**Benchtop glue dispensing robot**

**Who needs it and why**
- Small assembly shops lay silicone beads by hand. They want an even bead and an operator free to load parts.
- We sell through dealers, who install the machine and repair it with hand tools.

**What it must do**
- Move a needle over 300 x 300 x 100 mm, at 500 mm/s across and in depth and 200 mm/s in height.
- Repeat within 0.05 mm.
- Carry 10 kg on the work table and 3 kg of tooling at the head.
- Hold nine wired housings, each 57 mm wide, in a fixture that lifts off and returns within 0.1 mm. The needle reaches all of the fixture.
- Stop the glue without a drip.

**What it must fit**
- Standard 300 ml silicone cartridges: 49 mm diameter, 215 mm long, M15 x 1.5 nose. Their thin plastic walls must not creep.
- Luer lock needles (ISO 80369-7).
- Shop air at 0.4 to 0.6 MPa; 220 V through an IEC 60320 C14 inlet, 300 W at most.

**Size and mass**
- Within 650 mm wide, 700 mm deep and 900 mm high in every position, air fittings and hoses included.
- 45 kg at most, so that two people can lift it.

**Safety and surroundings**
- One stop button cuts the motors and shuts off the glue. Only a deliberate start brings them back.
- The tool must not drop when power fails.
- Glue drips on the machine and is wiped off with solvent.

**Volume and cost**
- 400 a year.
- Material and bought parts under $1,500, for a dealer's selling price near $3,900.

**Our shop**
- We are metalworking machine builders.
- No single tool may cost more than $3,000.
- Our largest milling machine takes pieces up to 600 x 300 x 300 mm.

## Design

**What has to be moved and held**

I estimate 4 kg for the table with its fixture, 3.5 kg for the head and 2.5 kg for the tool with a full cartridge. With the rated loads:
- Depth (Y): 10 + 4 = 14 kg.
- Across (X): 3.5 + 2.5 + 3 = 9 kg.
- Height (Z): 2.5 + 3 = 5.5 kg, which hangs with 54 N.

**1. The table travels and the gantry stands still**

The alternative is a gantry that travels over a fixed table. It would move about 20 kg instead of 14 and need a drive on each side to stay square. The moving table costs depth: 240 mm of table plus 304 mm between the buffers sweeps 544 mm, which the 700 mm limit allows. The head crosses a beam on two columns, and the tool rises and falls on the head.

**2. One belt drive, used three times**

A ball screw of 10 mm lead would turn at 3,000 rpm for 500 mm/s, where a stepper has little torque left. A 20-tooth pulley on a 3 mm pitch belt moves 60 mm a turn, so 500 rpm is enough and no reducer is needed. At 6,400 microsteps a turn, one step is 60 / 6,400 = 0.0094 mm.

The NEMA 23 motor gives 0.6 N m at that speed. On a pitch radius of 9.55 mm this is 62 N, or 4.4 m/s² on Y and 6.9 m/s² on X before friction. The cost aim decides the rest: all axes share the idler, tensioner, anchor and clamp, and run without encoders.

**3. A tool that stays up**

At 200 mm/s the Z motor gives 0.8 N m, or 83 N against 54 N. A tension spring adds up to 0.16 N/mm x (205 - 98) mm = 17 N at the bottom of travel. A spring-applied brake of 1.3 N m holds 136 N without current.

The drag chain passes 3 mm behind the head, so motor and brake have 60.5 mm inside the hood. A 45 mm motor with a 14.5 mm brake leaves 1 mm. The 56 mm motor of X and Y would not fit with a brake.

**4. Guides chosen for tilt**

X and Y each have two 12 mm rails, 52 mm apart, with four ball blocks. A 10 kg load at the table's side edge puts 98 x (140 + 26) / 52 = 313 N on one rail's two blocks, far below their rating of several kilonewtons. The spread is there against tilt. Z has one 15 mm rail with two blocks. The first rail of a pair lies against a milled shoulder, which sets its direction.

**5. A frame squared by pins**

A welded frame would need its seats machined afterwards, and at 482 x 500 mm in plan it does not fit our machine. I divide it into 6063 extrusions for side rails, Y bed, columns and beam, and 12 mm steel cross plates. Each of these pieces fits the machine, and I expect the extrusion dies to stay within the tooling limit.

Two 4 mm dowels lie in each joint from the bed to the columns. The beam sits on one dowel in a hole and one in a slot, which takes up 1.5 mm either way in the columns' spacing. Behind its rails the beam is a box section, which resists the twist of the overhanging head and also houses the X motor and the cables.

**6. Covers that the carriages reach round**

Glue must not fall on rails or belts. The Y cover is a fixed channel 113 mm wide. The saddle's two risers stand 118 mm apart and pass it with 2.5 mm each side. On the beam, two arms pass above and below a similar cover. Neither needs bellows.

**7. A fixture that finds its place**

Corner blocks lead the phenolic fixture's tapered lower edge onto two pins, one in a hole and one in a slot. The pins stand 40 mm off the middle, so it goes on one way only. The needle comes down to 2.5 mm above the table, below the pockets' floors.

**8. The cartridge stands inside the pressure**

Air let straight into the cartridge would load its 1.25 mm wall with 0.6 x 46.5 / 2.5 = 11 MPa, enough for polyethylene to creep. I put the whole cartridge in an aluminium tube, so the pressure is equal on both sides of its wall. At the tube's weakest place, the root of the cap's thread, about 1.1 mm of wall carries 0.6 x 50 / 2.2 = 14 MPa.

**9. A valve that shuts upward**

A needle shutting downward would push glue out as it closes. Here the head rises 1.5 mm against the underside of a PTFE seat and draws glue back. The 20 mm piston with its 10 mm rod shuts with 236 mm² x 0.4 MPa = 94 N; glue at 0.6 MPa pushes the head open with at most about 31 N.

If the shop air fails, the 94 N are gone while the holder can still be under pressure. A spring under the piston then shuts the head. Against it stand the glue's 31 N and the drag of five O-rings, which I estimate at 145 mm x 0.18 N/mm = 26 N: 57 N together. Six working coils of 1.6 mm wire, 16 mm across, give 3.73 N/mm x 17 mm = 63 N with the valve shut and 69 N with it open. The air opens with 264 mm² x 0.4 MPa = 106 N. Less the spring's 69 N, 5 N from the glue under the stem and 26 N of drag, 6 N are left. The spring stands round the rod, in a gallery 17 mm wide.

**10. Stopping and wiring**

The stop button has two contacts, and each drops its own relay. The two relays, in series, cut the drivers and the solenoid. A brake fed through one of the contacts would open when the button is twisted back, or the power returns after a cut, while the motors are still dead, and the tool could fall. The brake is therefore fed through a pole of its own in each relay, apart from the drivers, whose capacitors would keep it open after a stop. These poles close only with the start button, and the controller lets the brake go 1 s after the drivers' supply has come up, when the Z motor holds. Without current the solenoid sends air to the closing side of the valve.

Cables climb inside the columns into the beam; those for Z continue through the drag chain. The air hoses hang behind the beam.

**How the pieces are made**
- Extrusions: sawn, then milled at rail seats, motor seats and ends.
- Carriages, table, end plates and tool parts: milled from 6061. Pockets are open to the cutter.
- Cross plates: laser cut from S235, then drilled and reamed. The dowel holes of each are reamed in one clamping.
- Panels and hoods: laser cut; those with folds are bent with an inside radius of one thickness.
- Idlers, holder and valve internals: turned, with the diameters that must run true to each other cut in one chucking. The holder's tube is drawn stock with turned ends.
- Bought: guides, motors, drivers, belts, pulleys, drag chain, 24 V supply, touchscreen, switches, regulators and fittings.

**Order of assembly and service**
1. Build the Y unit on the bench, then pin and bolt the frame round it.
2. Add the floor with its electrics, the feet, Y cover and table.
3. Pin on the columns. Build the X drive into the beam, set it on its dowels and draw the four tie bolts.
4. Build the head on the bench, screw it to the carriage, then hook in the spring.
5. Fit chain, tool plate, valve, holder, air set and panels.
6. Lay and plug in the leads from above, then slide in the deck sheets.

For service, the rear strip comes off and the deck sheets slide out. A hexagon key reaches each belt's jack screw from the end of its axis, on Y with the front panel off.

**Check against the brief**
- Travel 300 x 300 x 100 mm: met, with buffers 2 mm beyond each end.
- Speeds and loads: met by calculation; acceleration under full load to be tested.
- Repeatability 0.05 mm: to be tested; one step is 0.0094 mm.
- Fixture: nine pockets 58 mm wide, met. Return within 0.1 mm: met on paper, with 0.03 mm of play at the pins and under 0.07 mm at the far corners.
- Reach: met for the whole fixture. The front 8 mm of the table stays out of reach.
- Drip-free stop: to be tested with each glue, and with the shop air cut, where the spring has 63 N against 57 N.
- Cartridge, needle and mains interfaces: met, with a 50 mm bore for the 49 mm cartridge, an M15 x 1.5 adapter, an ISO 80369-7 Luer lock and a C14 inlet. Shop air: met at 0.6 MPa; at 0.4 MPa the valve has only about 6 N to spare for opening, to be tested. The cartridge's wall has equal pressure on both sides while air passes its rim, 0.7 mm below the cap's gasket; the cartridges' length tolerance must be checked against this gap, or the gasket's 42 mm bore widened past the rim. The supply's 24 V x 8.8 A = 211 W leaves room for its losses within 300 W.
- Size: met, about 562 x 620 x 782 mm at the ends of travel with gauges and hoses, against 650 x 700 x 900 mm.
- Mass 45 kg: met by an estimate of 40 kg; to be weighed.
- Stop and restart: to be tested. Tool held without power: met, 136 N against 54 N; once it returns, or the stop button is twisted back, the brake stays shut until a start.
- Drips and solvent: covers and a bare stainless console serve this; the painted deck is to be tested. Acetone and similar solvents attack the polycarbonate buttons and the screen's ABS case, so the buyer must name the solvents, or these parts must change.
- Cost: not costed; the parts list must be priced at 400 a year against the $1,500. The shared drive, the belts and the missing encoders serve it.
- Shop limits: machined pieces fit the machine, the longest with 480 mm against 600; tools not costed, and the seven extrusion dies need quotes against $3,000 each.
- Repair with hand tools: not shown. The screws that clamp each tensioner lie under the covers, so a belt change is to be tried.

Trade-offs and open points:
- Without encoders, a lost step goes unseen until the next homing, so the control must home before each fixture.
- The valve's spring has only about 6 N to spare each way, on an estimated drag. Shutting without air and opening at 0.4 MPa must be tested, also after the valve has stood for days. If either fails, the valve needs a larger piston and a stronger spring.
- Air at 0.4 MPa and the spring press the PTFE seat with 94 + 63 = 157 N, about 6 MPa on the cone's projected 25 mm². PTFE creeps under such a load: the seat must be measured after a long standstill, and changed to filled PTFE if it has sunk. The valve's regulator is set no higher than it needs to open.
- The balance spring's hooks see an estimated 810 MPa and need a life test.
- The solenoid valve's screw spacing must be compared with the valve that is bought.

design.py (build123d, millimetres) builds the pieces and their assembly, and ends with product, the parts list, where each made piece names the folder of its shop programs. Its other words: bodies: what moves as one, the first standing still; joins: how the copies of a body hold; joints: a tree, each at 0 in the pose drawn; stops: copies that meet at the end of a range; loops: pins that close a linkage; couples: gears, screws, belts and cables; springs: their two ends; cables: drawn only; order: each copy with the way it comes from, and how far; show: about six seconds of the product at work; carries: the load of its use; yearly: how many are made in a year; spec: the ratings, loads, sizes and flows of such a product; drives: what moves each axis; tools: tool points with their payload. Part 1 of 5:

FILE: design.py
"""Benchtop three-axis glue dispensing robot, 300 x 300 x 100 mm, with a 300 ml cartridge and a suck-back valve."""

import itertools
import math
from functools import cache

from build123d import *


UP, DOWN, RIGHT, LEFT, BACK, FRONT = (0, 0, 1), (0, 0, -1), (1, 0, 0), (-1, 0, 0), (0, 1, 0), (0, -1, 0)
CUT = Mode.SUBTRACT

# Threads and fits
G18 = 9.73  # ISO 228 pipe thread G1/8
PITCH = {3: 0.5, 4: 0.7, 5: 0.8, 6: 1, 10: 1, 15: 1.5, 16: 1, 22: 1, 30: 1.5, 51: 1, 54: 1.5, G18: 0.907}
CLEARANCE = {3: 3.4, 4: 4.5, 5: 5.5, 6: 6.6}
COUNTERBORE = {3: 6, 4: 8, 5: 10, 6: 11}
CLINCH_HOLE = {3: 4.2, 4: 5.4}
DOWEL_D, DOWEL_L, DOWEL_PRESS, DOWEL_SLIP, DOWEL_ROOM, DOWEL_SLOT = 4, 10, 3.97, 4.03, 6, 7
LEAD_IN = 0.3
PLAY = 0.05  # taken off a shaft or spigot that slides into its bore
GLAND_DEPTH, GROOVE_W = 1.2, 2  # room for a standing O-ring of 1.5 cord, which it squeezes by a fifth

# Base
BASE_W, DECK_L, DECK_Z = 432, 476, 130
FOOT_D, FOOT_H, FOOT_Y, FOOT_WEB = 30, 18, 205, 8
FLOOR_T, DECK_T, PANEL_T, CHEEK_T = 2, 2, 1.5, 3
FRAME_Z = FOOT_H + FLOOR_T
FRAME_H = DECK_Z - FRAME_Z
SIDE_WALL, SIDE_TOP, SIDE_FOOT, SIDE_FLANGE = 5, 26, 30, 7
SIDE_SCREW_ZS, SIDE_DOWEL_ZS, SIDE_RIB_W, SIDE_RIB_H, SIDE_PORT_X = (22, 88), (31, 79), 16, 20, 10
GROOVE_LIP, GROOVE_H, GROOVE_DEPTH, DECK_PLAY = 1.6, 2.6, 5, 0.5  # the deck sheets lie in grooves, with room for both coats of powder
GROOVE_Z = DECK_Z - GROOVE_LIP - GROOVE_H
FLOOR_SCREW_IN, FLOOR_SCREW_YS, FLOOR_END_SCREW_X = 22, (-130, 0, 130), 120
CROSS_T, CROSS_CHAMFER, CROSS_W, CROSS_H = 12, 1, BASE_W - 2 * CHEEK_T, FRAME_H - PANEL_T
CROSS_WINDOWS = [((-190, -60), (14, 86)), ((-48, 48), (14, 66)), ((60, 190), (14, 86))]
CHEEK_SCREW_ZS, REAR_SCREW_XS, REAR_SCREW_Z = (40, 70), (-198, -54, 54, 198), 55
STRIP_Z, STRIP_SCREW, STRIP_GAP = 112, (120, 118), 0.3
CABLE_HOLE, LEAD_HOLE, LEAD_SLOT = 16, 12, (16, 9)  # each lets its lead's plug through
CABLE_WINDOW, CABLE_WINDOW_Z = 30, 55  # from the base into each column
CROSS_Y, REAR_Y = DECK_L / 2 + CROSS_T / 2, DECK_L / 2 + CROSS_T

# Console
PANEL_W, CREASE_Y, NOSE_Y, NOSE_Z, PANEL_RETURN = 435, -259, -325, 38, 22
PANEL_SCREW_XS, NOSE_SCREW_XS, NOSE_SCREW_Y = (-177, -60, 60, 177), (-135, 0, 135), NOSE_Y + 13
STOP_X, START_X, SCREEN_X, ROCKER_X, BUTTON_ROW = -173, -95, 58, 171, -8
BUTTON_D, BUTTON_HOLE, BUTTON_DEPTH, MUSHROOM_D = 22, 22.3, 34, 40  # IEC 60947-5-1, 22 mm
BUTTON_PUSH = (4, 2)
BEZEL, BEZEL_T, SCREEN, SCREEN_CASE, SCREEN_STUDS = (170, 109), 1.5, (115, 86), (136, 90, 17), (154, 76)
ROCKER_BEZEL, ROCKER_BODY, ROCKER_DEPTH = (19, 20), (16, 18), 22

# Rear panel
INLET_AT, INLET_BODY, INLET_SCREWS = (163, 68), (28, 32, 44), 40  # IEC 60320 C14
DSUB_AT, DSUB_BODY, DSUB_CUTOUT, DSUB_SCREWS = (100, 60), (57.7, 10.7, 10), (59.1, 11.4), 63.5  # IEC 60807-3, DC-37
INLET_MOUTH, DSUB_MOUTH = (24, 16, 16, 3), (54.8, 8, 6, 37)  # width, height, depth, pins
AUX_XS, AUX_Z, AUX_D, AUX_DEPTH = (-30, 0, 30), 68, 16, 12  # GX16
FAN_AT, FAN_SIZE, FAN_T, FAN_SCREWS = (-150, 70), 60, 15, 50

# Electrics on the floor
SUPPLY_AT, SUPPLY_SIZE, SUPPLY_SCREWS = (122, 0), (115, 215, 30), (50, 150)
DRIVER_X, DRIVER_YS, DRIVER_SIZE, DRIVER_SCREWS = -144, (-150, -25, 100), (76, 118, 34), 112
BOARD_AT, BOARD_SIZE, BOARD_T, BOARD_LIFT = (-5, -50), (110, 180), 1.6, 10
BOARD_HOLES = [(x, y) for x in (-50, 50) for y in (-85, 0, 85)]
BOARD_PLUGS = {
    "supply": (47, -66), "Y power": (-47, -68), "X power": (-47, -53), "Z power": (-47, -38),
    "Y step": (-48, 16), "X step": (-48, 34), "Z step": (-48, 52), "fan": (-48, 70),
    "stop": (-29, -83), "start": (-14, -83), "screen": (48, -16),
    "X home": (-34, 83), "Z home": (-20, 83), "Y home": (-6, 83), "aux 1": (8, 83), "aux 2": (22, 83), "aux 3": (36, 83),
    "solenoid": (48, 16), "brake": (48, 30), "I/O": (48, 58),
}
EARTH_AT, REAR_EARTH_AT, FRONT_EARTH_X, TERMINAL_Z = (150, 140), (100, 90), -40, 18
CORD_D, CLIP_T, CLIP_REACH, RAIL_CLIP_YS, FLOOR_CLIP_AT = 6, 1.5, 10, (80, -80), (150, -170)

# The drive that all three axes share. In an axis' own frame x runs toward the motor and z = 0 is the carriage's underside.
MOTOR_SIZE, MOTOR_L, MOTOR_FLANGE, MOTOR_SCREWS, MOTOR_PILOT = 57, 56, 5, 47.14, 38.1  # NEMA 23
MOTOR_PLUG, MOTOR_PLUG_Z, SHAFT_D, SHAFT_L, SHAFT_FLAT, PULLEY_WAY = 7, -22, 8, 24, 0.5, 28
BELT_PITCH, BELT_W, BELT_Z, PULLEY_TEETH = 3, 15, -16, 20  # HTD 3M
PITCH_R = PULLEY_TEETH * BELT_PITCH / math.tau
BELT_TIP_R, BELT_LAND_R, BELT_BACK_R = 8, 9.17, 10.4
WHEEL_W, WHEEL_FLANGE_D, WHEEL_FLANGE_T, HUB_D, HUB_L = 19, 23, 1.5, 18, 7
SET_SCREW_Z = -(WHEEL_W + HUB_L) / 2
WEB_TOP, WEB_T = -32, 6
WEB_BACK = WEB_TOP - WEB_T
BEARING_BORE, BEARING_OD, BEARING_W, BEARING_INNER = 5, 11, 5, 6.9  # 685
IDLER_BORE, SPACER_L, AXLE_THREAD_L, AXLE_HEAD, SLOT_W, SLOT_DEPTH = 9.6, 5, 6, 4, 1.5, 1.5
SLIDER_XS, SLIDER_W, SLIDER_T, SLIDER_SCREW = (-25, 11), 34, 6, (-15, 9.5)
JACK_X, JACK_SIZE, JACK_SCREW_Y = -33, (8, 30), 10
JACK_Z, KEY_HOLE = WEB_TOP + SLIDER_T / 2, 5.5  # a hexagon key reaches each jack screw from the end of its axis, Y's with the front panel off
ANCHOR_L, ANCHOR_H, ANCHOR_BACK, ANCHOR_SCREW, ANCHOR_GROOVE = 28, 31, 4, (5, -2), (2, 1.3)
CLAMP_T, CLAMP_SCREW = 3, (10.5, 11.5)
BUFFER_D, BUFFER_L, STRIKE_Z = 10, 20, 4  # a crash at full speed and load squeezes them by 4; the flag has 5 left in its sensor
OVERRUN = 2  # from the end of the working travel to the buffer; the home sensor switches within it
SENSOR_SCREWS, SENSOR_FOOT, SENSOR_H, SENSOR_LEAD = 19, 1.5, 14, 7
FLAG_T, FLAG_W, FLAG_BLADE, FLAG_FOOT, FLAG_SCREW_YS = 1, 8, 10, 21, (-10, -17)

# Guides of X and Y: MGN12C
TRAVEL, BED_L, WHEEL_X = 300, 456, 186
CARRIAGE_L = BED_L - TRAVEL - 2 * (BUFFER_L + OVERRUN)
MGN12 = dict(w=12, h=8, pitch=25, holes=17, length=420, height=13, block=(35, 27), gap=3, screws=(15, 20), thread=3.5)
RAIL_Y, BLOCK_X, RAIL_SINK, BLOCK_GRIP, ANCHOR_GRIP = 26, 39, 4.5, 5, 4
CHANNEL_Y, RIB_T, WALL_Y, SHELF_ZS = 18, 3, 41, (-19, -12)
PORT_Y, PORT_BOSS = 38, 12

# Y axis and table
Y_AXIS_Z, TABLE_Y = 132, -6
BED_W, BED_LIP_W = 92, 100
BED_PORT_ZS, BED_DOWEL, BED_DOWEL_BOSS = (WEB_TOP, sum(SHELF_ZS) / 2), (41, -24), 36
Y_COVER_W, Y_COVER_TOP, Y_COVER_LIP, Y_LIP_T, COVER_T = 113, 22, 10, 7, 2
Y_COVER_L = BED_L - 0.2  # it drops in between the end caps
Y_COVER_SCREW = ((Y_COVER_W - Y_LIP_T) / 2, Y_COVER_TOP - Y_LIP_T / 2)
Y_CAP_T, Y_CAP_BOTTOM, Y_CAP_BOLT, Y_CAP_NOTCH, Y_BUFFER_Y = 10, -40, (50, -18), 6.6, 42.5
SADDLE_W, SADDLE_T, SADDLE_H, RISER_T, TABLE_SCREW_Y = 142, 10, 32, 12, 45
RISER_Y = (SADDLE_W - RISER_T) / 2
TABLE_SIZE, TABLE_T, TABLE_GRID, TABLE_HOLES = (280, 240), 8, 25, (9, 7)
FIXTURE_SIZE, FIXTURE_T, FIXTURE_R, FIXTURE_PLAY = (242, 208), 22, 4, 0.25
FIXTURE_LEAD, FIXTURE_TAPER = 3.5, 30  # the lead-in round its lower edge
FIXTURE_PINS = [(-112, -40, 0), (112, -40, 0)]  # off the middle, so that it goes on one way only
POCKET_PITCH, POCKET_BACK, POCKET_DEPTH, POCKET_R = 75, 14, 16, 3.5
POCKET_STEPS, LEDGE_W, LEDGE_DEPTH = [(58, 26), (34, 34), (10, 56)], 12, 10  # width, and length from the pocket's back wall
CORNER_L, CORNER_LEG, CORNER_H, CORNER_SINK = 28, 14, 16, 7
CORNER_SCREWS = [(7, -8), (-8, 7)]

# Gantry
COLUMN_T, COLUMN_W, COLUMN_FRONT, COLUMN_WALL = 25, 85, 139, 4
COLUMN_Y, COLUMN_WEB_Y, COLUMN_WEB, COLUMN_SINK = COLUMN_FRONT + COLUMN_W / 2, 22.5, 14, 7
COLUMN_DOWEL_ZS = (12, 99)
BEAM_H, BEAM_Z, BEAM_LIP, BEAM_WALL = 90, 425, 4, 5
BEAM_BACK, BEAM_TOP, BEAM_BOTTOM = BEAM_LIP - COLUMN_W, BEAM_Z + BEAM_H / 2, BEAM_Z - BEAM_H / 2
BEAM_PORT_ZS = (WEB_TOP, BEAM_BACK + 6.5)
TIE_ZS = tuple(BEAM_LIP - COLUMN_W / 2 + s * COLUMN_WEB_Y for s in (-1, 1))
END_T, END_CAP_T, END_CAP_SCREW_ZS, TIE_SINK, BEAM_DOWEL_X = 12, 1, (-6, -26), 12, 222
END_CAP_LOW_SCREW, END_SINK = (12, -45), 3.5
CABLE_WAY_ZS, CABLE_WAY_L, CABLE_WAY_H = (-55, -39.5), 11, 20  # from a column into the beam; open to the hand with the end cap off
END_X, BEAM_END = BED_L / 2 + END_T / 2, BED_L / 2 + END_T
X_COVER = [(45, BEAM_LIP), (45, 12), (33, 12), (27, 23)]  # half of its outline
X_SLOT_L, X_SLOT_Z, X_COVER_SCREW_Y, X_BUFFER_Y, X_BUFFER_Z = 432, 14.5, 21, 27, 5
X_CARRIAGE_W, X_CARRIAGE_T, ARM_L, ARM_YS, ARM_ZS = 80, 12, 56, (33, 45), (5, 25)
ARM_Y, ARM_SCREW_XS, ARM_DOWEL_X = sum(ARM_YS) / 2, (-20.5, -4), 22
MOTOR_WINDOW, X_HOOD_XS, X_HOOD_H, X_HOOD_SCREW_XS = ((148, 216), 60), (144, 222), 17, (156, 202)
BEAM_HOLE_X = 150
HEAD_X, HEAD_SHIFT = -126, 6  # the head stands left of its carriage, so that its screws miss the Z belt

# Head. Its frame lies midway between the Z pulleys.
HEAD_Z, HEAD_W, HEAD_XS, HEAD_PLATE_T, HEAD_BACK = 446, 84, (-126, 117), 8, -100
Z_UP, Z_DOWN, Z_WHEEL_X, Z_BELT_Y = 50, 50, 84, -10
Z_MOTOR_L, BRAKE_D, BRAKE_L, BRAKE_LEAD = 45, 56, 14.5, (-33, -4.5, -50)
HEAD_SCREW_XS, HEAD_SCREW_YS, HEAD_SCREW_WAY = [BEAM_Z - HEAD_Z + y for y in (-ARM_Y, ARM_Y)], [x - HEAD_SHIFT for x in ARM_SCREW_XS], 12
MGN15 = dict(w=15, h=10, pitch=40, holes=5, length=200, height=16, block=(42, 32), gap=4, screws=(20, 25), thread=4)
Z_RAIL_AT, Z_BLOCK_XS, Z_ANCHOR_X, Z_SENSOR_Y, Z_BUFFER_Y = (2, 18), (-20, 24), -3, 23, -6
Z_WALL, Z_WALL_TOP, Z_BEAD, Z_RIB_YS = 4, -2, (7, 9), (10, 27.5)
Z_PORTS = [(-38, -7), (38, -7), (-27, -35), (34, -35)]
Z_LEAD_WAY = (109, 24)
Z_COVER_W, Z_COVER_Z, Z_COVER_SCREW_Y = 72, 10, 20
Z_COVER_SCREW_XS = (HEAD_XS[0] - HEAD_PLATE_T / 2, HEAD_XS[1] + HEAD_PLATE_T / 2)
SLIDE_XS = (HEAD_XS[0] + BUFFER_L + OVERRUN + Z_DOWN, HEAD_XS[1] - BUFFER_L - OVERRUN - Z_UP)
SLIDE_T, SLIDE_H, SLIDE_RISER_XS = 8, 14, (-46, 30)
HOOD_BOTTOM, HOOD_SCREW_XS, HOOD_SCREW_Z, HOOD_HOLE = 32, (42, 90), WEB_TOP - WEB_T / 2, (Z_WHEEL_X, 23)
HOOD_FLANGE_Y, HOOD_TOP_SCREW_Y, HOOD_TOP_SCREW_ZS = 29, 35, (-91, -62)
SPRING_D, SPRING_WIRE, SPRING_COILS, SPRING_FREE, SPRING_Y, POST_XS = 12, 1.1, 70, 98, -30.5, (-48, 101)
POST_D, POST_NECK, POST_L, POST_THREAD_L, POST_RELIEF = 6, 4, 21, 5.5, (3, 1.3)
SPRING_L = POST_XS[1] - POST_XS[0] + POST_NECK  # inside its hooks

# Drag chain 18 x 30, R26
LINK_PITCH, LINK_W, LINK_H, LINK_INSIDE, LINK_PIN, LINK_BEND, CHAIN_R = 20, 40, 24, (30, 18), 6, 46, 26
LINKS, RESTING_LINKS, CHAIN_Y, CHAIN_FROM, CHAIN_TO = 22, 8, 203, -108, -80
CHAIN_END_L, CHAIN_SCREW = 22, (17, 6.5)
TONGUE_XS, TONGUE_ZS, TIE_X = (20, 27), (-4.5, -2.5), 23.7  # the cables are tied to a tongue at each end
CHAIN_Z = BEAM_TOP + LINK_H / 2
CHAIN_TOP = CHAIN_Z + 2 * CHAIN_R + LINK_H / 2
BRACKET_XS, BRACKET_L, BRACKET_T, BRACKET_SCREW_XS = (0, 42), 66, 3, (8, 30)
HOSE_HOLE = (31, 53)
HOSE_GUIDES = [(HOSE_HOLE[0] + x, HOSE_HOLE[1] + y) for x, y in ((-3, 0), (2.5, -2.5), (2.5, 2.5))]

# Tool. Its frame lies at the middle of the tool plate's lower front edge.
PLATE_W, PLATE_H, PLATE_T, PLATE_Z = 100, 190, 8, 295
PLATE_SCREW_X, PLATE_SCREW_ZS, PLATE_DOWEL_Z = 44, (132, 174), 155
PLATE_HOLES = {45: (6, 15, 24, 33), 30: (6, 33, 43, 62, 80, 90), 44: (113,), 19: (24, 33)}  # spare M4 holes on both sides
HOLDER_X, HOLDER_Y, HOLDER_Z = -35, -42, 150
MAST_W, MAST_T, MAST_SCREW_XS, MAST_SCREW_ZS = 40, 8, (0, 13), (171, 183)
RING_W, RING_FRONT, RING_T, RING_ZS, RING_SCREW_X = 63, 33, 8, (161, 271), 14
THUMB_D, THUMB_HEAD, THUMB_L = 11, 5, 14
TUBE_D, TUBE_BORE, TUBE_L, TUBE_THREAD_L = 54, 50, 222, 14
PLUG_THREAD, PLUG_FLANGE, PLUG_L, PLUG_BORE, PLUG_GLAND = 51, 2, 8, 23, 51.2
CARTRIDGE_D, CARTRIDGE_L, NOSE_D, NOSE_L, GASKET_T, GASKET_DS, GASKET_SQUEEZE = 49, 215, 15, 12, 1.5, (42, 56), 0.3
CAP_D, CAP_H, CAP_WALL, BLEED_AT = 60, 31, 5.5, (9, 15)
CAP_THREAD_ZS, CAP_SKIRT = (-17.5, -8.5), TUBE_D + 0.4
CAP_TOP = PLUG_FLANGE + TUBE_L + GASKET_T - GASKET_SQUEEZE + CAP_WALL
ADAPTER_GRIP, ADAPTER_L, ADAPTER_PORT_L, COLLAR_D, COLLAR_T = 22, 24, 6.5, 26, 1.5
ADAPTER_GROOVE, ADAPTER_GROOVE_ZS, NOSE_GLAND = 19.7, (-6.5, -4), NOSE_D + 2 * GROOVE_W
MOUNT_W, MOUNT_T, MOUNT_ZS, MOUNT_SCREW, MOUNT_SPARE = 52, 6, (-21, 13), (19, 6), (19, -12)

# Valve
VALVE_W, VALVE_Z, FLUID_H, AIR_H, LID_T, VALVE_SCREW, VALVE_STROKE = 28, -25, 38, 52, 5, 10, 1.5
AIR_TOP = FLUID_H + AIR_H
GLUE_PORT_Z, AIR_PORT_ZS, VALVE_MOUNT_X = 19, (54, 84.5), 8
NOZZLE_THREAD, NOZZLE_AF, NOZZLE_L, SEAT_Z, SEAT_T, SEAT_D, SEAT_BORE = 16, 19, 17.5, 10, 3, 15, 6.4
NOZZLE_GLAND, SEAT_STEP = 16.5, 11
CHAMBER_D, CHAMBER_TOP, SEAL_Z, SEAL_D, SEAL_T, SEAL_ROOM = 8, 24, 26, 9, 3, (6.5, 2)
NOZZLE_HEX, NOZZLE_ROOM, NOZZLE_PORT_L = (-4.5, 0), (11, 12), 8
GLAND_THREAD, GLAND_AF, GLAND_L, GLAND_HEAD, SPIGOT_D, SPIGOT_H = 10, 12, 11.5, 2.5, 16, 1.5
GLAND_NECK, GLAND_NECK_ZS = 8.5, (GLAND_L - GLAND_HEAD - GROOVE_W, GLAND_L - GLAND_HEAD)  # the thread's undercut
STEM_D, STEM_ZS, STEM_THREAD_L, STEM_RELIEF, POPPET_D, POPPET_L, POPPET_SLOT = 4, (11, 45.5), 5, (2.3, 0.9), 9, 10, 1.2
STEM_CONE, FLOAT = 1.4, 0.2  # the stem's 20 degree lead-in; the clearance of all that the rod's bore alone guides
STEM_BORE = STEM_D + 2 * FLOAT
ROD_D, ROD_BORE_ZS, GALLERY_D, PISTON_D, PISTON_ZS, CYLINDER_Z = 10, (44, 51), 17, 20, (74, 81), 71.5
VALVE_SPRING_D, VALVE_SPRING_WIRE, VALVE_SPRING_L = 16, 1.6, PISTON_ZS[0] - ROD_BORE_ZS[1]  # it stands in the gallery, under the piston
TAIL_D, TAIL_TOP, PISTON_TOP, LID_SPIGOT, MOUTH_D, MOUTH_Z = 8, 94.5, 106, 2.5, 20.6, 81.5
PISTON_GROOVES = [(7.5, 48.5), (17.5, 77.5), (5.5, 91.5)]  # root diameter and height
STROKE_NUT_D, STROKE_NUT_L, KNOB_D, KNOB_L, LUER_L, NEEDLE_L = 13, 3, 10, 11, 12, 16
NEEDLE_TIP, NEEDLE_GAP = -NOZZLE_L - LUER_L - NEEDLE_L, 0.8

# Air set
GANTRY_X = BASE_W / 2 + COLUMN_T
REGULATOR_OUT, REGULATOR_Y, REGULATOR_ZS, REGULATOR_BODY, BONNET_D = 27, 167, (181, 279), (32, 34, 26), 30
HANGER_T, HANGER_W, HANGER_H, HANGER_SCREW_ZS = 3, 40, 34, (16, 28)
REGULATOR_PORT_Z, GAUGE_Z, GAUGE_D, GAUGE_NECK, GAUGE_L = -9, -13, 40, 10, 23
DUMP_X, DUMP_KNOB, DUMP_OUTLET, DUMP_LEG, BANJO_Z, BANJO_LEG = 14, 30, 56, 13, 6, 20
FITTING_L, ELBOW_Z, ELBOW_LEG = 14, 16, 19
SOLENOID_AT, SOLENOID_BODY, SOLENOID_PORTS, COIL_H = (151, 392), (18, 27, 48), 15, 52
SOLENOID_SCREW_Y, SOLENOID_SCREW_ZS = -7.5, (-SOLENOID_PORTS / 2, SOLENOID_PORTS / 2)  # beside the spool and between the ports
SOLENOID_LEAD = (192, 452)
SUPPLY_HOSE_END = [(213, 280, 195), (154, 284, 151)]
HEXAGON = {5: 8, G18: 12}  # across the flats of a fitting with that thread
STUB = {5: 3.5, G18: 5}  # the length of its thread

# Frames of the units
Y_AXIS = Plane((0, 0, Y_AXIS_Z), x_dir=BACK, z_dir=UP).location
X_AXIS_Y = COLUMN_FRONT + BEAM_LIP
X_AXIS = Plane((0, X_AXIS_Y, BEAM_Z), x_dir=LEFT, z_dir=FRONT).location
Z_AXIS_Y = X_AXIS_Y - ARM_ZS[1] + WEB_BACK
Z_AXIS = Plane((HEAD_X, Z_AXIS_Y, HEAD_Z), x_dir=UP, z_dir=FRONT).location
TABLE = Pos(0, TABLE_Y, Y_AXIS_Z + SADDLE_H + TABLE_T)
TOOL = Pos(HEAD_X, Z_AXIS_Y - SLIDE_H - PLATE_T, PLATE_Z)
HOLDER = TOOL * Pos(HOLDER_X, HOLDER_Y, HOLDER_Z)
VALVE = TOOL * Pos(0, -MOUNT_T - VALVE_W / 2, VALVE_Z)
BRACKET = Pos(HEAD_X, Z_AXIS_Y - HEAD_BACK, CHAIN_TOP)
BRACKET_H = HEAD_Z + HEAD_XS[1] + HEAD_PLATE_T - CHAIN_TOP
CONSOLE_FACE = Plane((0, (CREASE_Y + NOSE_Y) / 2, (DECK_Z + NOSE_Z) / 2), x_dir=RIGHT, z_dir=(0, NOSE_Z - DECK_Z, CREASE_Y - NOSE_Y))
CONSOLE = CONSOLE_FACE.location


# ---------------------------------------------------------------- patterns and features

def pm(half, about=0):
    return about - half, about + half


def grid(*axes):
    """All points that the values given for each axis combine to."""
    return list(itertools.product(*(a if isinstance(a, (tuple, list)) else (a,) for a in axes)))


def row(count, pitch, about=0):
    return [about + (k - (count - 1) / 2) * pitch for k in range(count)]


def spots(way, points, frame=Location()):
    """Places whose z looks along way."""
    return [frame * Plane(p, x_dir=BACK if way[0] else RIGHT, z_dir=way).location for p in points]


def below(way, points, depth):
    return [Vector(p) - Vector(way) * depth for p in points]


def core(size):
    return round(size - PITCH[size], 1)


def patch(xs, ys, radius=0, mode=Mode.ADD):
    """A rectangle in a sketch, between two limits each way."""
    with Locations((sum(xs) / 2, sum(ys) / 2)):
        w, h = abs(xs[1] - xs[0]), abs(ys[1] - ys[0])
        RectangleRounded(w, h, radius, mode=mode) if radius else Rectangle(w, h, mode=mode)


def outline(points, mode=Mode.ADD):
    turn = sum(a[0] * b[1] - a[1] * b[0] for a, b in zip(points, [*points[1:], points[0]]))
    Polygon(*(points if turn > 0 else points[::-1]), align=None, mode=mode)


def both_sides(half):
    return [*half, *[(-a, b) for a, b in reversed(half)]]


def corners(sketch, points):
    return [v for v in sketch.vertices() if any(math.dist((v.X, v.Y), p) < 0.01 for p in points)]


def beside(points, t):
    """The polyline that runs t to the left of the given one."""
    normals = [(Vector(b) - Vector(a)).normalized().rotate(Axis.Z, 90) for a, b in zip(points, points[1:])]
    shifts = [(a + b) / (1 + a.dot(b)) for a, b in zip([normals[0], *normals], [*normals, normals[-1]])]
    return [(p[0] + t * s.X, p[1] + t * s.Y) for p, s in zip(points, shifts)]


def folded(plane, points, t, span):
    """Sheet to the left of a polyline, bent with an inside radius of one thickness."""
    other = beside(points, t)
    with BuildSketch(plane.offset(span[0])) as section:
        outline([*points, *reversed(other)])
        for a, b, c, twin in zip(points, points[1:], points[2:], other[1:]):
            left_turn = (Vector(b) - Vector(a)).cross(Vector(c) - Vector(b)).Z > 0
            fillet(corners(section, [twin if left_turn else b]), t)
            fillet(corners(section, [b if left_turn else twin]), 2 * t)
    extrude(section.sketch, amount=span[1] - span[0], dir=plane.z_dir)


def turned(*points, mode=Mode.ADD):
    """A body of revolution about z through (diameter, z) points."""
    with BuildSketch(Plane.XZ) as half:
        outline([(d / 2, z) for d, z in points])
    revolve(half.sketch, Axis.Z, mode=mode)


def block(xs, ys, zs, mode=Mode.ADD):
    with Locations((sum(xs) / 2, sum(ys) / 2, sum(zs) / 2)):
        Box(abs(xs[1] - xs[0]), abs(ys[1] - ys[0]), abs(zs[1] - zs[0]), mode=mode)


def slab(size, zs, radius=0, mode=Mode.ADD):
    with BuildSketch(Plane.XY.offset(zs[0])) as plan:
        patch(pm(size[0] / 2), pm(size[1] / 2), radius)
    extrude(plan.sketch, amount=zs[1] - zs[0], mode=mode)


def hexagon(flats, zs, mode=Mode.ADD):
    with BuildSketch(Plane.XY.offset(zs[0])) as plan:
        RegularPolygon(flats / 2, 6, major_radius=False)
    extrude(plan.sketch, amount=zs[1] - zs[0], mode=mode)


def disc(d, zs, mode=Mode.ADD):
    with Locations((0, 0, sum(zs) / 2)):
        Cylinder(d / 2, zs[1] - zs[0], mode=mode)


def boss(way, points, d, height):
    with Locations(*spots(way, below(way, points, -height / 2))):
        Cylinder(d / 2, height)


def sink(way, points, d, angle=90):
    depth = d / 2 / math.tan(math.radians(angle / 2))
    with Locations(*spots(way, below(way, points, depth / 2))):
        Cone(0, d / 2, depth, mode=CUT)


def drill(way, points, d, depth, blind=False):
    """Holes into the face that looks along way."""
    with Locations(*spots(way, below(way, points, depth / 2))):
        Cylinder(d / 2, depth, mode=CUT)
    if blind:
        sink(way, below(way, points, depth), d, 118)


def tap(way, points, size, depth, blind=True):
    drill(way, points, size, depth)
    if blind:
        drill(way, points, core(size), depth + round(2 * PITCH[size], 1), blind=True)


def counterbore(way, points, size, thickness, depth=None):
    drill(way, points, CLEARANCE[size], thickness)
    drill(way, points, COUNTERBORE[size], depth or size + 0.5)


def countersink(way, points, size, thickness):
    drill(way, points, CLEARANCE[size], thickness)
    sink(way, points, 2.24 * size)  # ISO 10642


def ream(way, points, d, depth, blind=False):
    drill(way, points, d, depth)
    sink(way, points, d + 2 * LEAD_IN)
    if blind:
        drill(way, points, round(d - 0.2, 1), depth + 1, blind=True)


def pin_holes(way, points, d, depth):
    """Blind dowel holes in the end of a profile."""
    drill(way, points, d, depth, blind=True)
    sink(way, points, d + 2 * LEAD_IN)


def slot(way, at, size, depth, turn=0):
    """A slot of a length and a width in the face that looks along way."""
    with BuildSketch(Plane(spots(way, [at])[0])) as plan:
        SlotOverall(*size, rotation=turn)
    extrude(plan.sketch, amount=-depth, mode=CUT)


def seat(way, points, d, depth):
    """A flat-bottomed bore with a lead-in."""
    drill(way, points, d, depth)
    with Locations(*spots(way, below(way, points, LEAD_IN / 2))):
        Cone(d / 2, d / 2 + LEAD_IN, LEAD_IN, mode=CUT)


def block_screws(guide, xs, ys, z):
    return [p for x, y in grid(xs, ys) for p in grid(pm(guide["screws"][0] / 2, x), pm(guide["screws"][1] / 2, y), z)]


def motor_seat(x, y):
    """NEMA 23 pilot on the back of a web, and the way for the pulley."""
    seat(DOWN, [(x, y, WEB_BACK)], MOTOR_PILOT + 0.1, 2)
    drill(DOWN, [(x, y, WEB_BACK)], PULLEY_WAY, WEB_T)


def carriage_holes(guide, xs, ys, anchor, thickness, flag):
    """For the screws of ball blocks, belt anchor and flag."""
    counterbore(UP, block_screws(guide, xs, ys, thickness), 3, thickness, thickness - BLOCK_GRIP)
    counterbore(UP, grid(pm(ANCHOR_SCREW[0], anchor[0]), anchor[1] + ANCHOR_SCREW[1], thickness), 4, thickness, thickness - ANCHOR_GRIP)
    tap(RIGHT, [(flag[0], flag[1] + y, STRIKE_Z) for y in FLAG_SCREW_YS], 3, 4.8)


# ---------------------------------------------------------------- base

def side_rail_section():
    with BuildSketch() as section:
        patch((-SIDE_WALL, 0), (0, FRAME_H))
        patch((-SIDE_TOP, 0), (FRAME_H - SIDE_FLANGE, FRAME_H))
        patch((-SIDE_FOOT, 0), (0, SIDE_FLANGE))
        for zs in zip(SIDE_SCREW_ZS, SIDE_DOWEL_ZS):
            patch((-SIDE_RIB_W, 0), pm(SIDE_RIB_H / 2, sum(zs) / 2), 2)
        patch((-SIDE_TOP, GROOVE_DEPTH - SIDE_TOP), (FRAME_H - GROOVE_LIP - GROOVE_H, FRAME_H - GROOVE_LIP), mode=CUT)
        fillet(corners(section, [(0, FRAME_H), *grid(-SIDE_WALL, (SIDE_FLANGE, FRAME_H - SIDE_FLANGE))]), 1.5)
    return section.sketch


@cache
def side_rail():
    with BuildPart() as rail:
        extrude(Plane.XZ * side_rail_section(), amount=DECK_L / 2, both=True)
        with BuildSketch(Plane.YZ):
            patch(pm(CABLE_WINDOW / 2, COLUMN_Y), pm(CABLE_WINDOW / 2, CABLE_WINDOW_Z), 3.5)
        extrude(amount=-SIDE_WALL, mode=CUT)
        for way in (FRONT, BACK):
            tap(way, grid(-SIDE_PORT_X, way[1] * DECK_L / 2, SIDE_SCREW_ZS), 5, 12)
            pin_holes(way, grid(-SIDE_PORT_X, way[1] * DECK_L / 2, SIDE_DOWEL_ZS), DOWEL_SLIP, DOWEL_ROOM)
        ream(RIGHT, grid(0, COLUMN_Y + COLUMN_WEB_Y, COLUMN_DOWEL_ZS), DOWEL_SLIP, SIDE_WALL)
        tap(RIGHT, grid(0, pm(COLUMN_WEB_Y, COLUMN_Y), SIDE_SCREW_ZS), 6, SIDE_RIB_W, blind=False)
        tap(DOWN, grid(-FLOOR_SCREW_IN, FLOOR_SCREW_YS, 0), 4, SIDE_FLANGE, blind=False)
        tap(DOWN, grid(-FLOOR_SCREW_IN, pm(FOOT_Y), 0), 5, SIDE_FLANGE, blind=False)
    return rail.part


def make_right_side_rail():
    plain = side_rail()
    with BuildPart() as rail:
        add(plain)
        tap(LEFT, grid(-SIDE_RIB_W, RAIL_CLIP_YS, SIDE_SCREW_ZS[0]), 4, 6)  # for the mains cord's clips
    return rail.part


def make_left_side_rail():
    right = side_rail()
    with BuildPart() as rail:
        mirror(right, about=Plane.YZ)
    return rail.part


CROSS_BOLTS = [*grid(pm(BASE_W / 2 - SIDE_PORT_X), -CROSS_T, SIDE_SCREW_ZS), *grid(pm(Y_CAP_BOLT[0]), -CROSS_T, Y_AXIS_Z + Y_CAP_BOLT[1] - FRAME_Z)]
CROSS_DOWELS = grid(pm(BASE_W / 2 - SIDE_PORT_X), 0, SIDE_DOWEL_ZS)
DECK_XS = (BED_LIP_W / 2 - GROOVE_DEPTH, BASE_W / 2 - SIDE_TOP + GROOVE_DEPTH)


def cross_plate():
    """Closes the frame and carries the Y unit. Its dowel holes, all reamed in one clamping, set the side rails to the Y bed"""
    with BuildSketch(Plane.XZ) as face:
        patch(pm(CROSS_W / 2), (0, CROSS_H))
        for xs, zs in CROSS_WINDOWS:
            patch(xs, zs, 8, CUT)
    plate = extrude(face.sketch, amount=CROSS_T)
    chamfer(plate.edges().filter_by(Axis.X).group_by(Axis.Z)[-1].sort_by(Axis.Y)[0], CROSS_CHAMFER)
    counterbore(FRONT, CROSS_BOLTS, 5, CROSS_T)
    ream(BACK, CROSS_DOWELS, DOWEL_PRESS, CROSS_T)
    ream(BACK, grid(pm(BED_DOWEL[0]), 0, Y_AXIS_Z + BED_DOWEL[1] - FRAME_Z), DOWEL_SLIP, CROSS_T)
    tap(DOWN, grid(pm(FLOOR_END_SCREW_X), -CROSS_T / 2, 0), 4, 10)


def make_cross_plate():
    with BuildPart() as plate:
        cross_plate()
        drill(FRONT, [(0, -CROSS_T, Y_AXIS_Z + JACK_Z - FRAME_Z)], KEY_HOLE, CROSS_T)
        tap(UP, grid(PANEL_SCREW_XS, -CROSS_T / 2, CROSS_H), 4, 10)
        for way in (LEFT, RIGHT):
            tap(way, grid(way[0] * CROSS_W / 2, -CROSS_T / 2, CHEEK_SCREW_ZS), 4, 9)
    return plate.part


def make_rear_cross_plate():
    """The deck sheets slide out over it"""
    with BuildPart() as plate:
        cross_plate()
        for side in (-1, 1):
            block([side * x for x in DECK_XS], (-CROSS_T, 0), (GROOVE_Z - DECK_PLAY - FRAME_Z, CROSS_H), CUT)
        tap(FRONT, grid(REAR_SCREW_XS, -CROSS_T, REAR_SCREW_Z) + grid(pm(STRIP_SCREW[0]), -CROSS_T, STRIP_SCREW[1] - FRAME_Z), 4, CROSS_T, blind=False)
    return plate.part


def make_deck_sheet():
    """The lid over the electrics: with the rear strip off it slides out to the rear."""
    with BuildPart() as sheet:
        with BuildSketch():
            patch((DECK_XS[0] + DECK_PLAY, DECK_XS[1] - DECK_PLAY), (DECK_PLAY - DECK_L / 2, REAR_Y - DECK_PLAY), 2)
        extrude(amount=DECK_T)
    return sheet.part


FEET = grid(pm(BASE_W / 2 - FLOOR_SCREW_IN), pm(FOOT_Y), 0)
FLOOR_SCREWS = [*grid(pm(BASE_W / 2 - FLOOR_SCREW_IN), FLOOR_SCREW_YS, 0), *grid(pm(FLOOR_END_SCREW_X), pm(CROSS_Y), 0), *grid(NOSE_SCREW_XS, NOSE_SCREW_Y, 0)]
SUPPLY_FIXINGS = grid(pm(SUPPLY_SCREWS[0] / 2, SUPPLY_AT[0]), pm(SUPPLY_SCREWS[1] / 2, SUPPLY_AT[1]), 0)
DRIVER_FIXINGS = [p for y in DRIVER_YS for p in grid(DRIVER_X, pm(DRIVER_SCREWS / 2, y), 0)]
FLOOR_NUTS = [*DRIVER_FIXINGS, (*FLOOR_CLIP_AT, 0)]
BOARD_FIXINGS = [(BOARD_AT[0] + x, BOARD_AT[1] + y, 0) for x, y in BOARD_HOLES]


def make_floor():
    """Carries the electrics; its slots let the cooling air in"""
    with BuildPart() as floor:
        with BuildSketch():
            patch(pm(BASE_W / 2), (NOSE_Y + 2 * PANEL_T, REAR_Y), 2)
            with Locations((0, -190)), GridLocations(10, 0, 15, 1):
                SlotOverall(50, 4, rotation=90, mode=CUT)
        extrude(amount=FLOOR_T)
        drill(DOWN, FEET, CLEARANCE[5], FLOOR_T)
        drill(DOWN, FLOOR_SCREWS + SUPPLY_FIXINGS, CLEARANCE[4], FLOOR_T)
        drill(DOWN, FLOOR_NUTS, CLINCH_HOLE[4], FLOOR_T)
        drill(DOWN, BOARD_FIXINGS, CLINCH_HOLE[3], FLOOR_T)
        drill(DOWN, [(*EARTH_AT, 0)], 4, FLOOR_T)
    return floor.part


PANEL_LINE = [(-DECK_L / 2, DECK_Z), (CREASE_Y, DECK_Z), (NOSE_Y, NOSE_Z), (NOSE_Y, FRAME_Z), (NOSE_Y + PANEL_RETURN, FRAME_Z)]


def make_front_panel():
    with BuildPart() as panel:
        folded(Plane.YZ, PANEL_LINE, PANEL_T, pm(PANEL_W / 2))
        with BuildSketch(CONSOLE_FACE):
            with Locations((STOP_X, BUTTON_ROW), (START_X, BUTTON_ROW)):
                Circle(BUTTON_HOLE / 2)
            with Locations((ROCKER_X, BUTTON_ROW)):
                Rectangle(ROCKER_BODY[0] + 0.2, ROCKER_BODY[1] + 0.2)
            with Locations((SCREEN_X, 0)):
                RectangleRounded(SCREEN_CASE[0] + 1, SCREEN_CASE[1] + 1, 2)
                with GridLocations(*SCREEN_STUDS, 2, 2):
                    Circle(CLEARANCE[3] / 2)
        extrude(amount=-PANEL_T, mode=CUT)
        drill(UP, grid(PANEL_SCREW_XS, -CROSS_Y, DECK_Z), CLEARANCE[4], PANEL_T)
        drill(DOWN, grid(NOSE_SCREW_XS, NOSE_SCREW_Y, FRAME_Z), CLINCH_HOLE[4], PANEL_T)
        drill(DOWN, [(FRONT_EARTH_X, NOSE_SCREW_Y, FRAME_Z)], 4, PANEL_T)
    return panel.part


def make_console_cheek():
    """Closes each side of the console"""
    inside = beside(PANEL_LINE, PANEL_T + 0.3)
    step = NOSE_Y + PANEL_RETURN + 1
    with BuildPart() as cheek:
        with BuildSketch(Plane.YZ) as side:
            outline([*inside[:4], (step, inside[4][1]), (step, FRAME_Z), (-DECK_L / 2, FRAME_Z)])
            fillet(corners(side, inside[1:4]), 2)
        extrude(amount=CHEEK_T / 2, both=True)
        drill(RIGHT, [(CHEEK_T / 2, -CROSS_Y, FRAME_Z + z) for z in CHEEK_SCREW_ZS], CLEARANCE[4], CHEEK_T)
    return cheek.part


INLET_FIXINGS = grid(pm(INLET_SCREWS / 2, INLET_AT[0]), 0, INLET_AT[1])
DSUB_FIXINGS = grid(pm(DSUB_SCREWS / 2, DSUB_AT[0]), 0, DSUB_AT[1])
FAN_FIXINGS = grid(pm(FAN_SCREWS / 2, FAN_AT[0]), 0, pm(FAN_SCREWS / 2, FAN_AT[1]))
REAR_FIXINGS = grid(REAR_SCREW_XS, 0, FRAME_Z + REAR_SCREW_Z)
STRIP_FIXINGS = grid(pm(STRIP_SCREW[0]), 0, STRIP_SCREW[1])


def make_rear_panel():
    with BuildPart() as panel:
        block(pm(BASE_W / 2), (-PANEL_T, 0), (FOOT_H, STRIP_Z - STRIP_GAP))
        with BuildSketch(Plane.XZ):  # sockets and fan grille
            patch(pm(INLET_BODY[0] / 2 + 0.2, INLET_AT[0]), pm(INLET_BODY[1] / 2 + 0.2, INLET_AT[1]), 1)
            with Locations(DSUB_AT):
                RectangleRounded(*DSUB_CUTOUT, 1)
                SlotCenterToCenter(DSUB_SCREWS, 3.2)
            with Locations(*grid(AUX_XS, AUX_Z)):
                Circle(AUX_D / 2 + 0.15)
            for z in row(8, 6.5):
                with Locations((FAN_AT[0], FAN_AT[1] + z)):
                    SlotOverall(2 * round(math.sqrt((FAN_SIZE / 2 - 2) ** 2 - z ** 2)), 4)
        extrude(amount=PANEL_T, mode=CUT)
        drill(BACK, REAR_FIXINGS + FAN_FIXINGS, CLEARANCE[4], PANEL_T)
        drill(BACK, INLET_FIXINGS, 3.2, PANEL_T)
        drill(BACK, [(REAR_EARTH_AT[0], 0, REAR_EARTH_AT[1])], 4, PANEL_T)
    return panel.part


def make_rear_strip():
    """Keeps the deck sheets in"""
    with BuildPart() as strip:
        folded(Plane.YZ, [(0, STRIP_Z), (0, DECK_Z), (-PANEL_T - CROSS_T, DECK_Z)], PANEL_T, pm(BASE_W / 2))
        drill(BACK, STRIP_FIXINGS, CLEARANCE[4], PANEL_T)
    return strip.part


# ---------------------------------------------------------------- Y axis

def guide_half(wall):
    """One half of the web, rib, rail shelf and screw boss that the Y bed and the beam share."""
    patch((0, wall), (WEB_BACK, WEB_TOP))
    patch((CHANNEL_Y, CHANNEL_Y + RIB_T), (WEB_TOP, SHELF_ZS[0]))
    patch((CHANNEL_Y, wall), SHELF_ZS)
    patch(pm(PORT_BOSS / 2, PORT_Y), pm(PORT_BOSS / 2, WEB_TOP), 3)


def guide_cuts():
    """Rail seats, the first with its datum shoulder, and the holes of the belt drive."""
    with BuildSketch(Plane.XY.offset(-MGN12["height"])) as seats:
        patch(pm(BED_L / 2), (-RAIL_Y - MGN12["w"] / 2 - 0.5, RAIL_Y + MGN12["w"] / 2))
    extrude(seats.sketch, amount=2, mode=CUT)
    tap(UP, grid(row(MGN12["holes"], MGN12["pitch"]), pm(RAIL_Y), -MGN12["height"]), 3, -MGN12["height"] - SHELF_ZS[0], blind=False)
    motor_seat(WHEEL_X, 0)
    tap(DOWN, grid(pm(MOTOR_SCREWS / 2, WHEEL_X), pm(MOTOR_SCREWS / 2), WEB_BACK), 4, WEB_T, blind=False)
    tensioner_holes(-WHEEL_X, 0)
    slot(UP, (BED_L / 2 - SENSOR_LEAD, 0, WEB_TOP), LEAD_SLOT, WEB_T, 90)


def tensioner_holes(x, y):
    tap(UP, grid(x + SLIDER_SCREW[0], pm(SLIDER_SCREW[1], y), WEB_TOP), 4, WEB_T, blind=False)
    tap(UP, grid(x + JACK_X, pm(JACK_SCREW_Y, y), WEB_TOP), 4, WEB_T, blind=False)


def y_bed_section():
    top = DECK_Z - Y_AXIS_Z
    with BuildSketch() as section:
        guide_half(BED_W / 2)
        patch((WALL_Y, BED_W / 2), (WEB_BACK, top))
        patch((BED_DOWEL_BOSS, WALL_Y), BED_PORT_ZS)
        patch((WALL_Y, BED_LIP_W / 2), (top - SIDE_FLANGE, top))
        patch((BED_LIP_W / 2 - GROOVE_DEPTH, BED_LIP_W / 2), (top - GROOVE_LIP - GROOVE_H, top - GROOVE_LIP), mode=CUT)
        mirror(about=Plane.YZ)
    return section.sketch


def make_y_bed():
    with BuildPart() as bed:
        extrude(Plane.YZ * y_bed_section(), amount=BED_L / 2, both=True)
        guide_cuts()
        for way in (LEFT, RIGHT):
            tap(way, grid(way[0] * BED_L / 2, pm(PORT_Y), BED_PORT_ZS), 4, 12)
            pin_holes(way, grid(way[0] * BED_L / 2, pm(BED_DOWEL[0]), BED_DOWEL[1]), DOWEL_SLIP, DOWEL_ROOM)
    return bed.part


def make_y_end_cap():
    """Its two dowels reach into the Y bed on one side and the cross plate on the other."""
    with BuildPart() as cap:
        with BuildSketch(Plane.YZ):
            patch(pm(Y_COVER_W / 2), (Y_CAP_BOTTOM, Y_COVER_TOP))
            with Locations(*grid(pm(Y_COVER_W / 2), GROOVE_Z + GROOVE_H - Y_AXIS_Z - Y_CAP_NOTCH / 2)):  # the deck sheets' way
                SlotCenterToCenter(Y_COVER_W - 2 * DECK_XS[0], Y_CAP_NOTCH, mode=CUT)
        extrude(amount=Y_CAP_T)
        drill(RIGHT, [(Y_CAP_T, 0, JACK_Z)], KEY_HOLE, Y_CAP_T)
        counterbore(RIGHT, grid(Y_CAP_T, pm(PORT_Y), BED_PORT_ZS), 4, Y_CAP_T)
        ream(RIGHT, grid(Y_CAP_T, pm(BED_DOWEL[0]), BED_DOWEL[1]), DOWEL_PRESS, Y_CAP_T)
        tap(RIGHT, grid(Y_CAP_T, pm(Y_CAP_BOLT[0]), Y_CAP_BOLT[1]), 5, Y_CAP_T, blind=False)
        drill(RIGHT, grid(Y_CAP_T, pm(Y_BUFFER_Y), STRIKE_Z), CLEARANCE[4], Y_CAP_T)
        drill(RIGHT, grid(Y_CAP_T, pm(Y_COVER_SCREW[0]), Y_COVER_SCREW[1]), CLEARANCE[3], Y_CAP_T)
        tap(LEFT, grid(0, pm(SENSOR_SCREWS / 2), STRIKE_Z), 3, 5.5)
    return cap.part


def y_cover_section():
    with BuildSketch() as section:
        patch(pm(Y_COVER_W / 2), (Y_COVER_TOP - Y_COVER_LIP, Y_COVER_TOP), 0.8)
        patch(pm(Y_COVER_W / 2 - Y_LIP_T), (0, Y_COVER_TOP - COVER_T), 1, CUT)
        patch(pm(Y_COVER_W / 2 - COVER_T), (0, Y_COVER_TOP - Y_LIP_T), 1, CUT)
    return section.sketch


def make_y_cover():
    """It lies between the end caps, whose screws go into the beads along its edges."""
    with BuildPart() as cover:
        extrude(Plane.YZ * y_cover_section(), amount=Y_COVER_L / 2, both=True)
        for way in (LEFT, RIGHT):
            tap(way, grid(way[0] * Y_COVER_L / 2, pm(Y_COVER_SCREW[0]), Y_COVER_SCREW[1]), 3, 8)
    return cover.part


def make_saddle():
    """Reaches round both edges of the Y cover to carry the table"""
    with BuildPart() as saddle:
        slab((CARRIAGE_L, SADDLE_W), (0, SADDLE_H))
        slab((CARRIAGE_L, SADDLE_W - 2 * RISER_T), (SADDLE_T, SADDLE_H), mode=CUT)
        carriage_holes(MGN12, pm(BLOCK_X), pm(RAIL_Y), (0, 0), SADDLE_T, (CARRIAGE_L / 2, 0))
        tap(UP, grid(pm(TABLE_SCREW_Y), pm(RISER_Y), SADDLE_H), 5, 10)
        ream(UP, grid(0, pm(RISER_Y), SADDLE_H), DOWEL_PRESS, DOWEL_L / 2, blind=True)
    return saddle.part


CORNERS = [Pos(sx * (FIXTURE_SIZE[0] / 2 + FIXTURE_PLAY), sy * (FIXTURE_SIZE[1] / 2 + FIXTURE_PLAY)) * Rot(0, 0, 90 * k) for k, (sx, sy) in enumerate([(1, 1), (-1, 1), (-1, -1), (1, -1)])]


def make_table():
    with BuildPart() as table:
        slab(TABLE_SIZE, (-TABLE_T, 0), 1)
        countersink(UP, grid(pm(RISER_Y), pm(TABLE_SCREW_Y), 0), 5, TABLE_T)
        ream(DOWN, grid(pm(RISER_Y), 0, -TABLE_T), DOWEL_SLIP, TABLE_T)
        ream(UP, FIXTURE_PINS, DOWEL_PRESS, TABLE_T)
        tap(UP, grid(row(TABLE_HOLES[0], TABLE_GRID), row(TABLE_HOLES[1], TABLE_GRID), 0), 4, TABLE_T, blind=False)
        tap(UP, [(corner * Pos(*p)).position for corner in CORNERS for p in CORNER_SCREWS], 4, TABLE_T, blind=False)
    return table.part


def pocket_plan():
    (w0, l0), (w1, l1), (w2, l2) = POCKET_STEPS
    with BuildSketch() as plan:
        outline(both_sides([(w0 / 2, 0), (w0 / 2, -l0), (w1 / 2, -l0), (w1 / 2, -l1), (w2 / 2, -l1), (w2 / 2, -l2)]))
        fillet(corners(plan, both_sides([(w0 / 2, 0), (w0 / 2, -l0), (w1 / 2, -l1), (w2 / 2, -l2)])), POCKET_R)
    ledge = w0 / 2 - LEDGE_W
    with BuildSketch() as deep:
        outline([(ledge, 0), (ledge, -l1), (w2 / 2, -l1), (w2 / 2, -l2), (-w0 / 2, -l2), (-w0 / 2, 0)])
        fillet(corners(deep, [(ledge, 0)]), POCKET_R)
        add(plan.sketch, mode=Mode.INTERSECT)
    return plan.sketch, deep.sketch

def make_fixture():
    """The corner blocks lead it onto the table's two pins, which locate it within 0.03."""
    whole, deep = pocket_plan()
    with BuildPart() as fixture:
        slab(FIXTURE_SIZE, (FIXTURE_LEAD, FIXTURE_T), FIXTURE_R)
        extrude(fixture.faces().sort_by(Axis.Z)[0], amount=FIXTURE_LEAD, taper=FIXTURE_TAPER)
        ream(DOWN, FIXTURE_PINS[:1], DOWEL_SLIP, DOWEL_ROOM, blind=True)
        slot(DOWN, FIXTURE_PINS[1], (DOWEL_SLOT, DOWEL_SLIP), DOWEL_ROOM)
        for plan, depth in ((whole, LEDGE_DEPTH), (deep, POCKET_DEPTH)):
            with BuildSketch(Plane.XY.offset(FIXTURE_T)):
                with Locations((0, POCKET_BACK)), GridLocations(POCKET_PITCH, POCKET_PITCH, 3, 3):
                    add(plan)
            extrude(amount=-depth, mode=CUT)
    return fixture.part


def make_corner_block():
    with BuildPart() as corner:
        with BuildSketch() as plan:
            patch((CORNER_LEG - CORNER_L, CORNER_LEG), (CORNER_LEG - CORNER_L, CORNER_LEG))
            patch((-CORNER_L, 0), (-CORNER_L, 0), mode=CUT)
            fillet(corners(plan, [(0, 0)]), 3.5)
        extrude(amount=CORNER_H)
        counterbore(UP, [(*p, CORNER_H) for p in CORNER_SCREWS], 4, CORNER_H, CORNER_SINK)
    return corner.part


# ---------------------------------------------------------------- gantry

def column_section():
    web = pm(COLUMN_WEB / 2, COLUMN_WEB_Y)
    with BuildSketch() as section:
        patch((0, COLUMN_T), pm(COLUMN_W / 2), 1)
        for ys in (pm(web[0]), (web[1], COLUMN_W / 2 - COLUMN_WALL), (COLUMN_WALL - COLUMN_W / 2, -web[1])):
            patch((COLUMN_WALL, COLUMN_T - COLUMN_WALL), ys, 0.5, CUT)
    return section.sketch


def make_column():
    """The cables climb in its middle chamber. It fits either side; the dowels go into the web that stands to the rear."""
    top = BEAM_BOTTOM - FRAME_Z
    hangers = [z + up - FRAME_Z for z in REGULATOR_ZS for up in HANGER_SCREW_ZS]
    with BuildPart() as column:
        extrude(column_section(), amount=top)
        with BuildSketch(Plane.YZ):
            patch(pm(CABLE_WINDOW / 2), pm(CABLE_WINDOW / 2, CABLE_WINDOW_Z), 3.5)
        extrude(amount=COLUMN_WALL, mode=CUT)
        counterbore(RIGHT, grid(COLUMN_T, pm(COLUMN_WEB_Y), SIDE_SCREW_ZS), 6, COLUMN_T, COLUMN_SINK)
        tap(RIGHT, grid(COLUMN_T, -COLUMN_WEB_Y, hangers), 4, 10)
        tap(UP, grid(END_X - BASE_W / 2, pm(COLUMN_WEB_Y), top), 5, 14)
        pin_holes(UP, grid(BEAM_DOWEL_X - BASE_W / 2, pm(COLUMN_WEB_Y), top), DOWEL_PRESS, DOWEL_L / 2)
        ream(LEFT, grid(0, pm(COLUMN_WEB_Y), COLUMN_DOWEL_ZS), DOWEL_PRESS, DOWEL_L / 2, blind=True)
    return column.part


def beam_section():
    with BuildSketch() as section:
        guide_half(BEAM_H / 2)
        patch((WALL_Y, BEAM_H / 2), (WEB_BACK, BEAM_LIP))
        patch((BEAM_H / 2 - BEAM_WALL, BEAM_H / 2), (BEAM_BACK, WEB_BACK))
        patch((0, BEAM_H / 2), (BEAM_BACK, BEAM_BACK + BEAM_WALL))
        patch(pm(PORT_BOSS / 2, PORT_Y), pm(PORT_BOSS / 2 - 1, BEAM_PORT_ZS[1]), 3)
        mirror(about=Plane.YZ)
    return section.sketch


def make_beam():
    """In its frame +y points down and +z forward. The rear chamber holds the X motor and the cables."""
    chain = X_AXIS_Y - CHAIN_Y
    with BuildPart() as beam:
        extrude(Plane.YZ * beam_section(), amount=BED_L / 2, both=True)
        guide_cuts()
        drill(UP, grid(pm(MOTOR_SCREWS / 2, WHEEL_X), pm(MOTOR_SCREWS / 2), SHELF_ZS[1]), CLEARANCE[4], SHELF_ZS[1] - SHELF_ZS[0])  # the tap's way to the web
        with BuildSketch(Plane.XY.offset(BEAM_BACK)):
            patch(MOTOR_WINDOW[0], pm(MOTOR_WINDOW[1] / 2), 3.5)
        extrude(amount=BEAM_WALL, mode=CUT)
        with BuildSketch(Plane.XZ.offset(-BEAM_H / 2)):  # cable ways over the columns
            for x in pm(BED_L / 2):
                patch(pm(CABLE_WAY_L, x), CABLE_WAY_ZS, 3.5)
        extrude(amount=BEAM_WALL, mode=CUT)
        for way in (LEFT, RIGHT):
            tap(way, grid(way[0] * BED_L / 2, pm(PORT_Y), BEAM_PORT_ZS), 5, 15)
        ream(BACK, [(BEAM_DOWEL_X, BEAM_H / 2, TIE_ZS[0])], DOWEL_SLIP, BEAM_WALL)
        slot(BACK, (-BEAM_DOWEL_X, BEAM_H / 2, TIE_ZS[0]), (DOWEL_SLOT, DOWEL_SLIP), BEAM_WALL)  # takes up 1.5 either way in the columns' spacing
        tap(DOWN, grid(X_HOOD_SCREW_XS, pm(PORT_Y + 1), BEAM_BACK), 3, 8)
        drill(FRONT, [(BEAM_HOLE_X, -BEAM_H / 2, chain)], CABLE_HOLE, BEAM_WALL)
        tap(FRONT, grid(CHAIN_SCREW[0] - CHAIN_FROM, -BEAM_H / 2, pm(CHAIN_SCREW[1], chain)), 3, BEAM_WALL, blind=False)
    return beam.part


def x_cover_section():
    outside = both_sides(X_COVER)
    with BuildSketch() as section:
        outline([*outside, *reversed(beside(outside, COVER_T))])
    return section.sketch


def make_x_cover():
    """Its two legs are milled away over the travel, which leaves the slots for the carriage's arms. With an end cap off it slides aside."""
    with BuildPart() as cover:
        extrude(Plane.YZ * x_cover_section(), amount=BEAM_END, both=True)
        slab((X_SLOT_L, BEAM_H), (0, X_SLOT_Z), mode=CUT)
        drill(UP, grid(pm(END_X + 1), pm(X_COVER_SCREW_Y), X_COVER[-1][1]), CLEARANCE[3], COVER_T)
    return cover.part


SOLENOID_FIXINGS = [(BEAM_Z - SOLENOID_AT[1] - z, X_AXIS_Y - SOLENOID_AT[0] - SOLENOID_SCREW_Y) for z in SOLENOID_SCREW_ZS]
SOLENOID_WAY = (BEAM_Z - SOLENOID_LEAD[1], X_AXIS_Y - SOLENOID_LEAD[0])
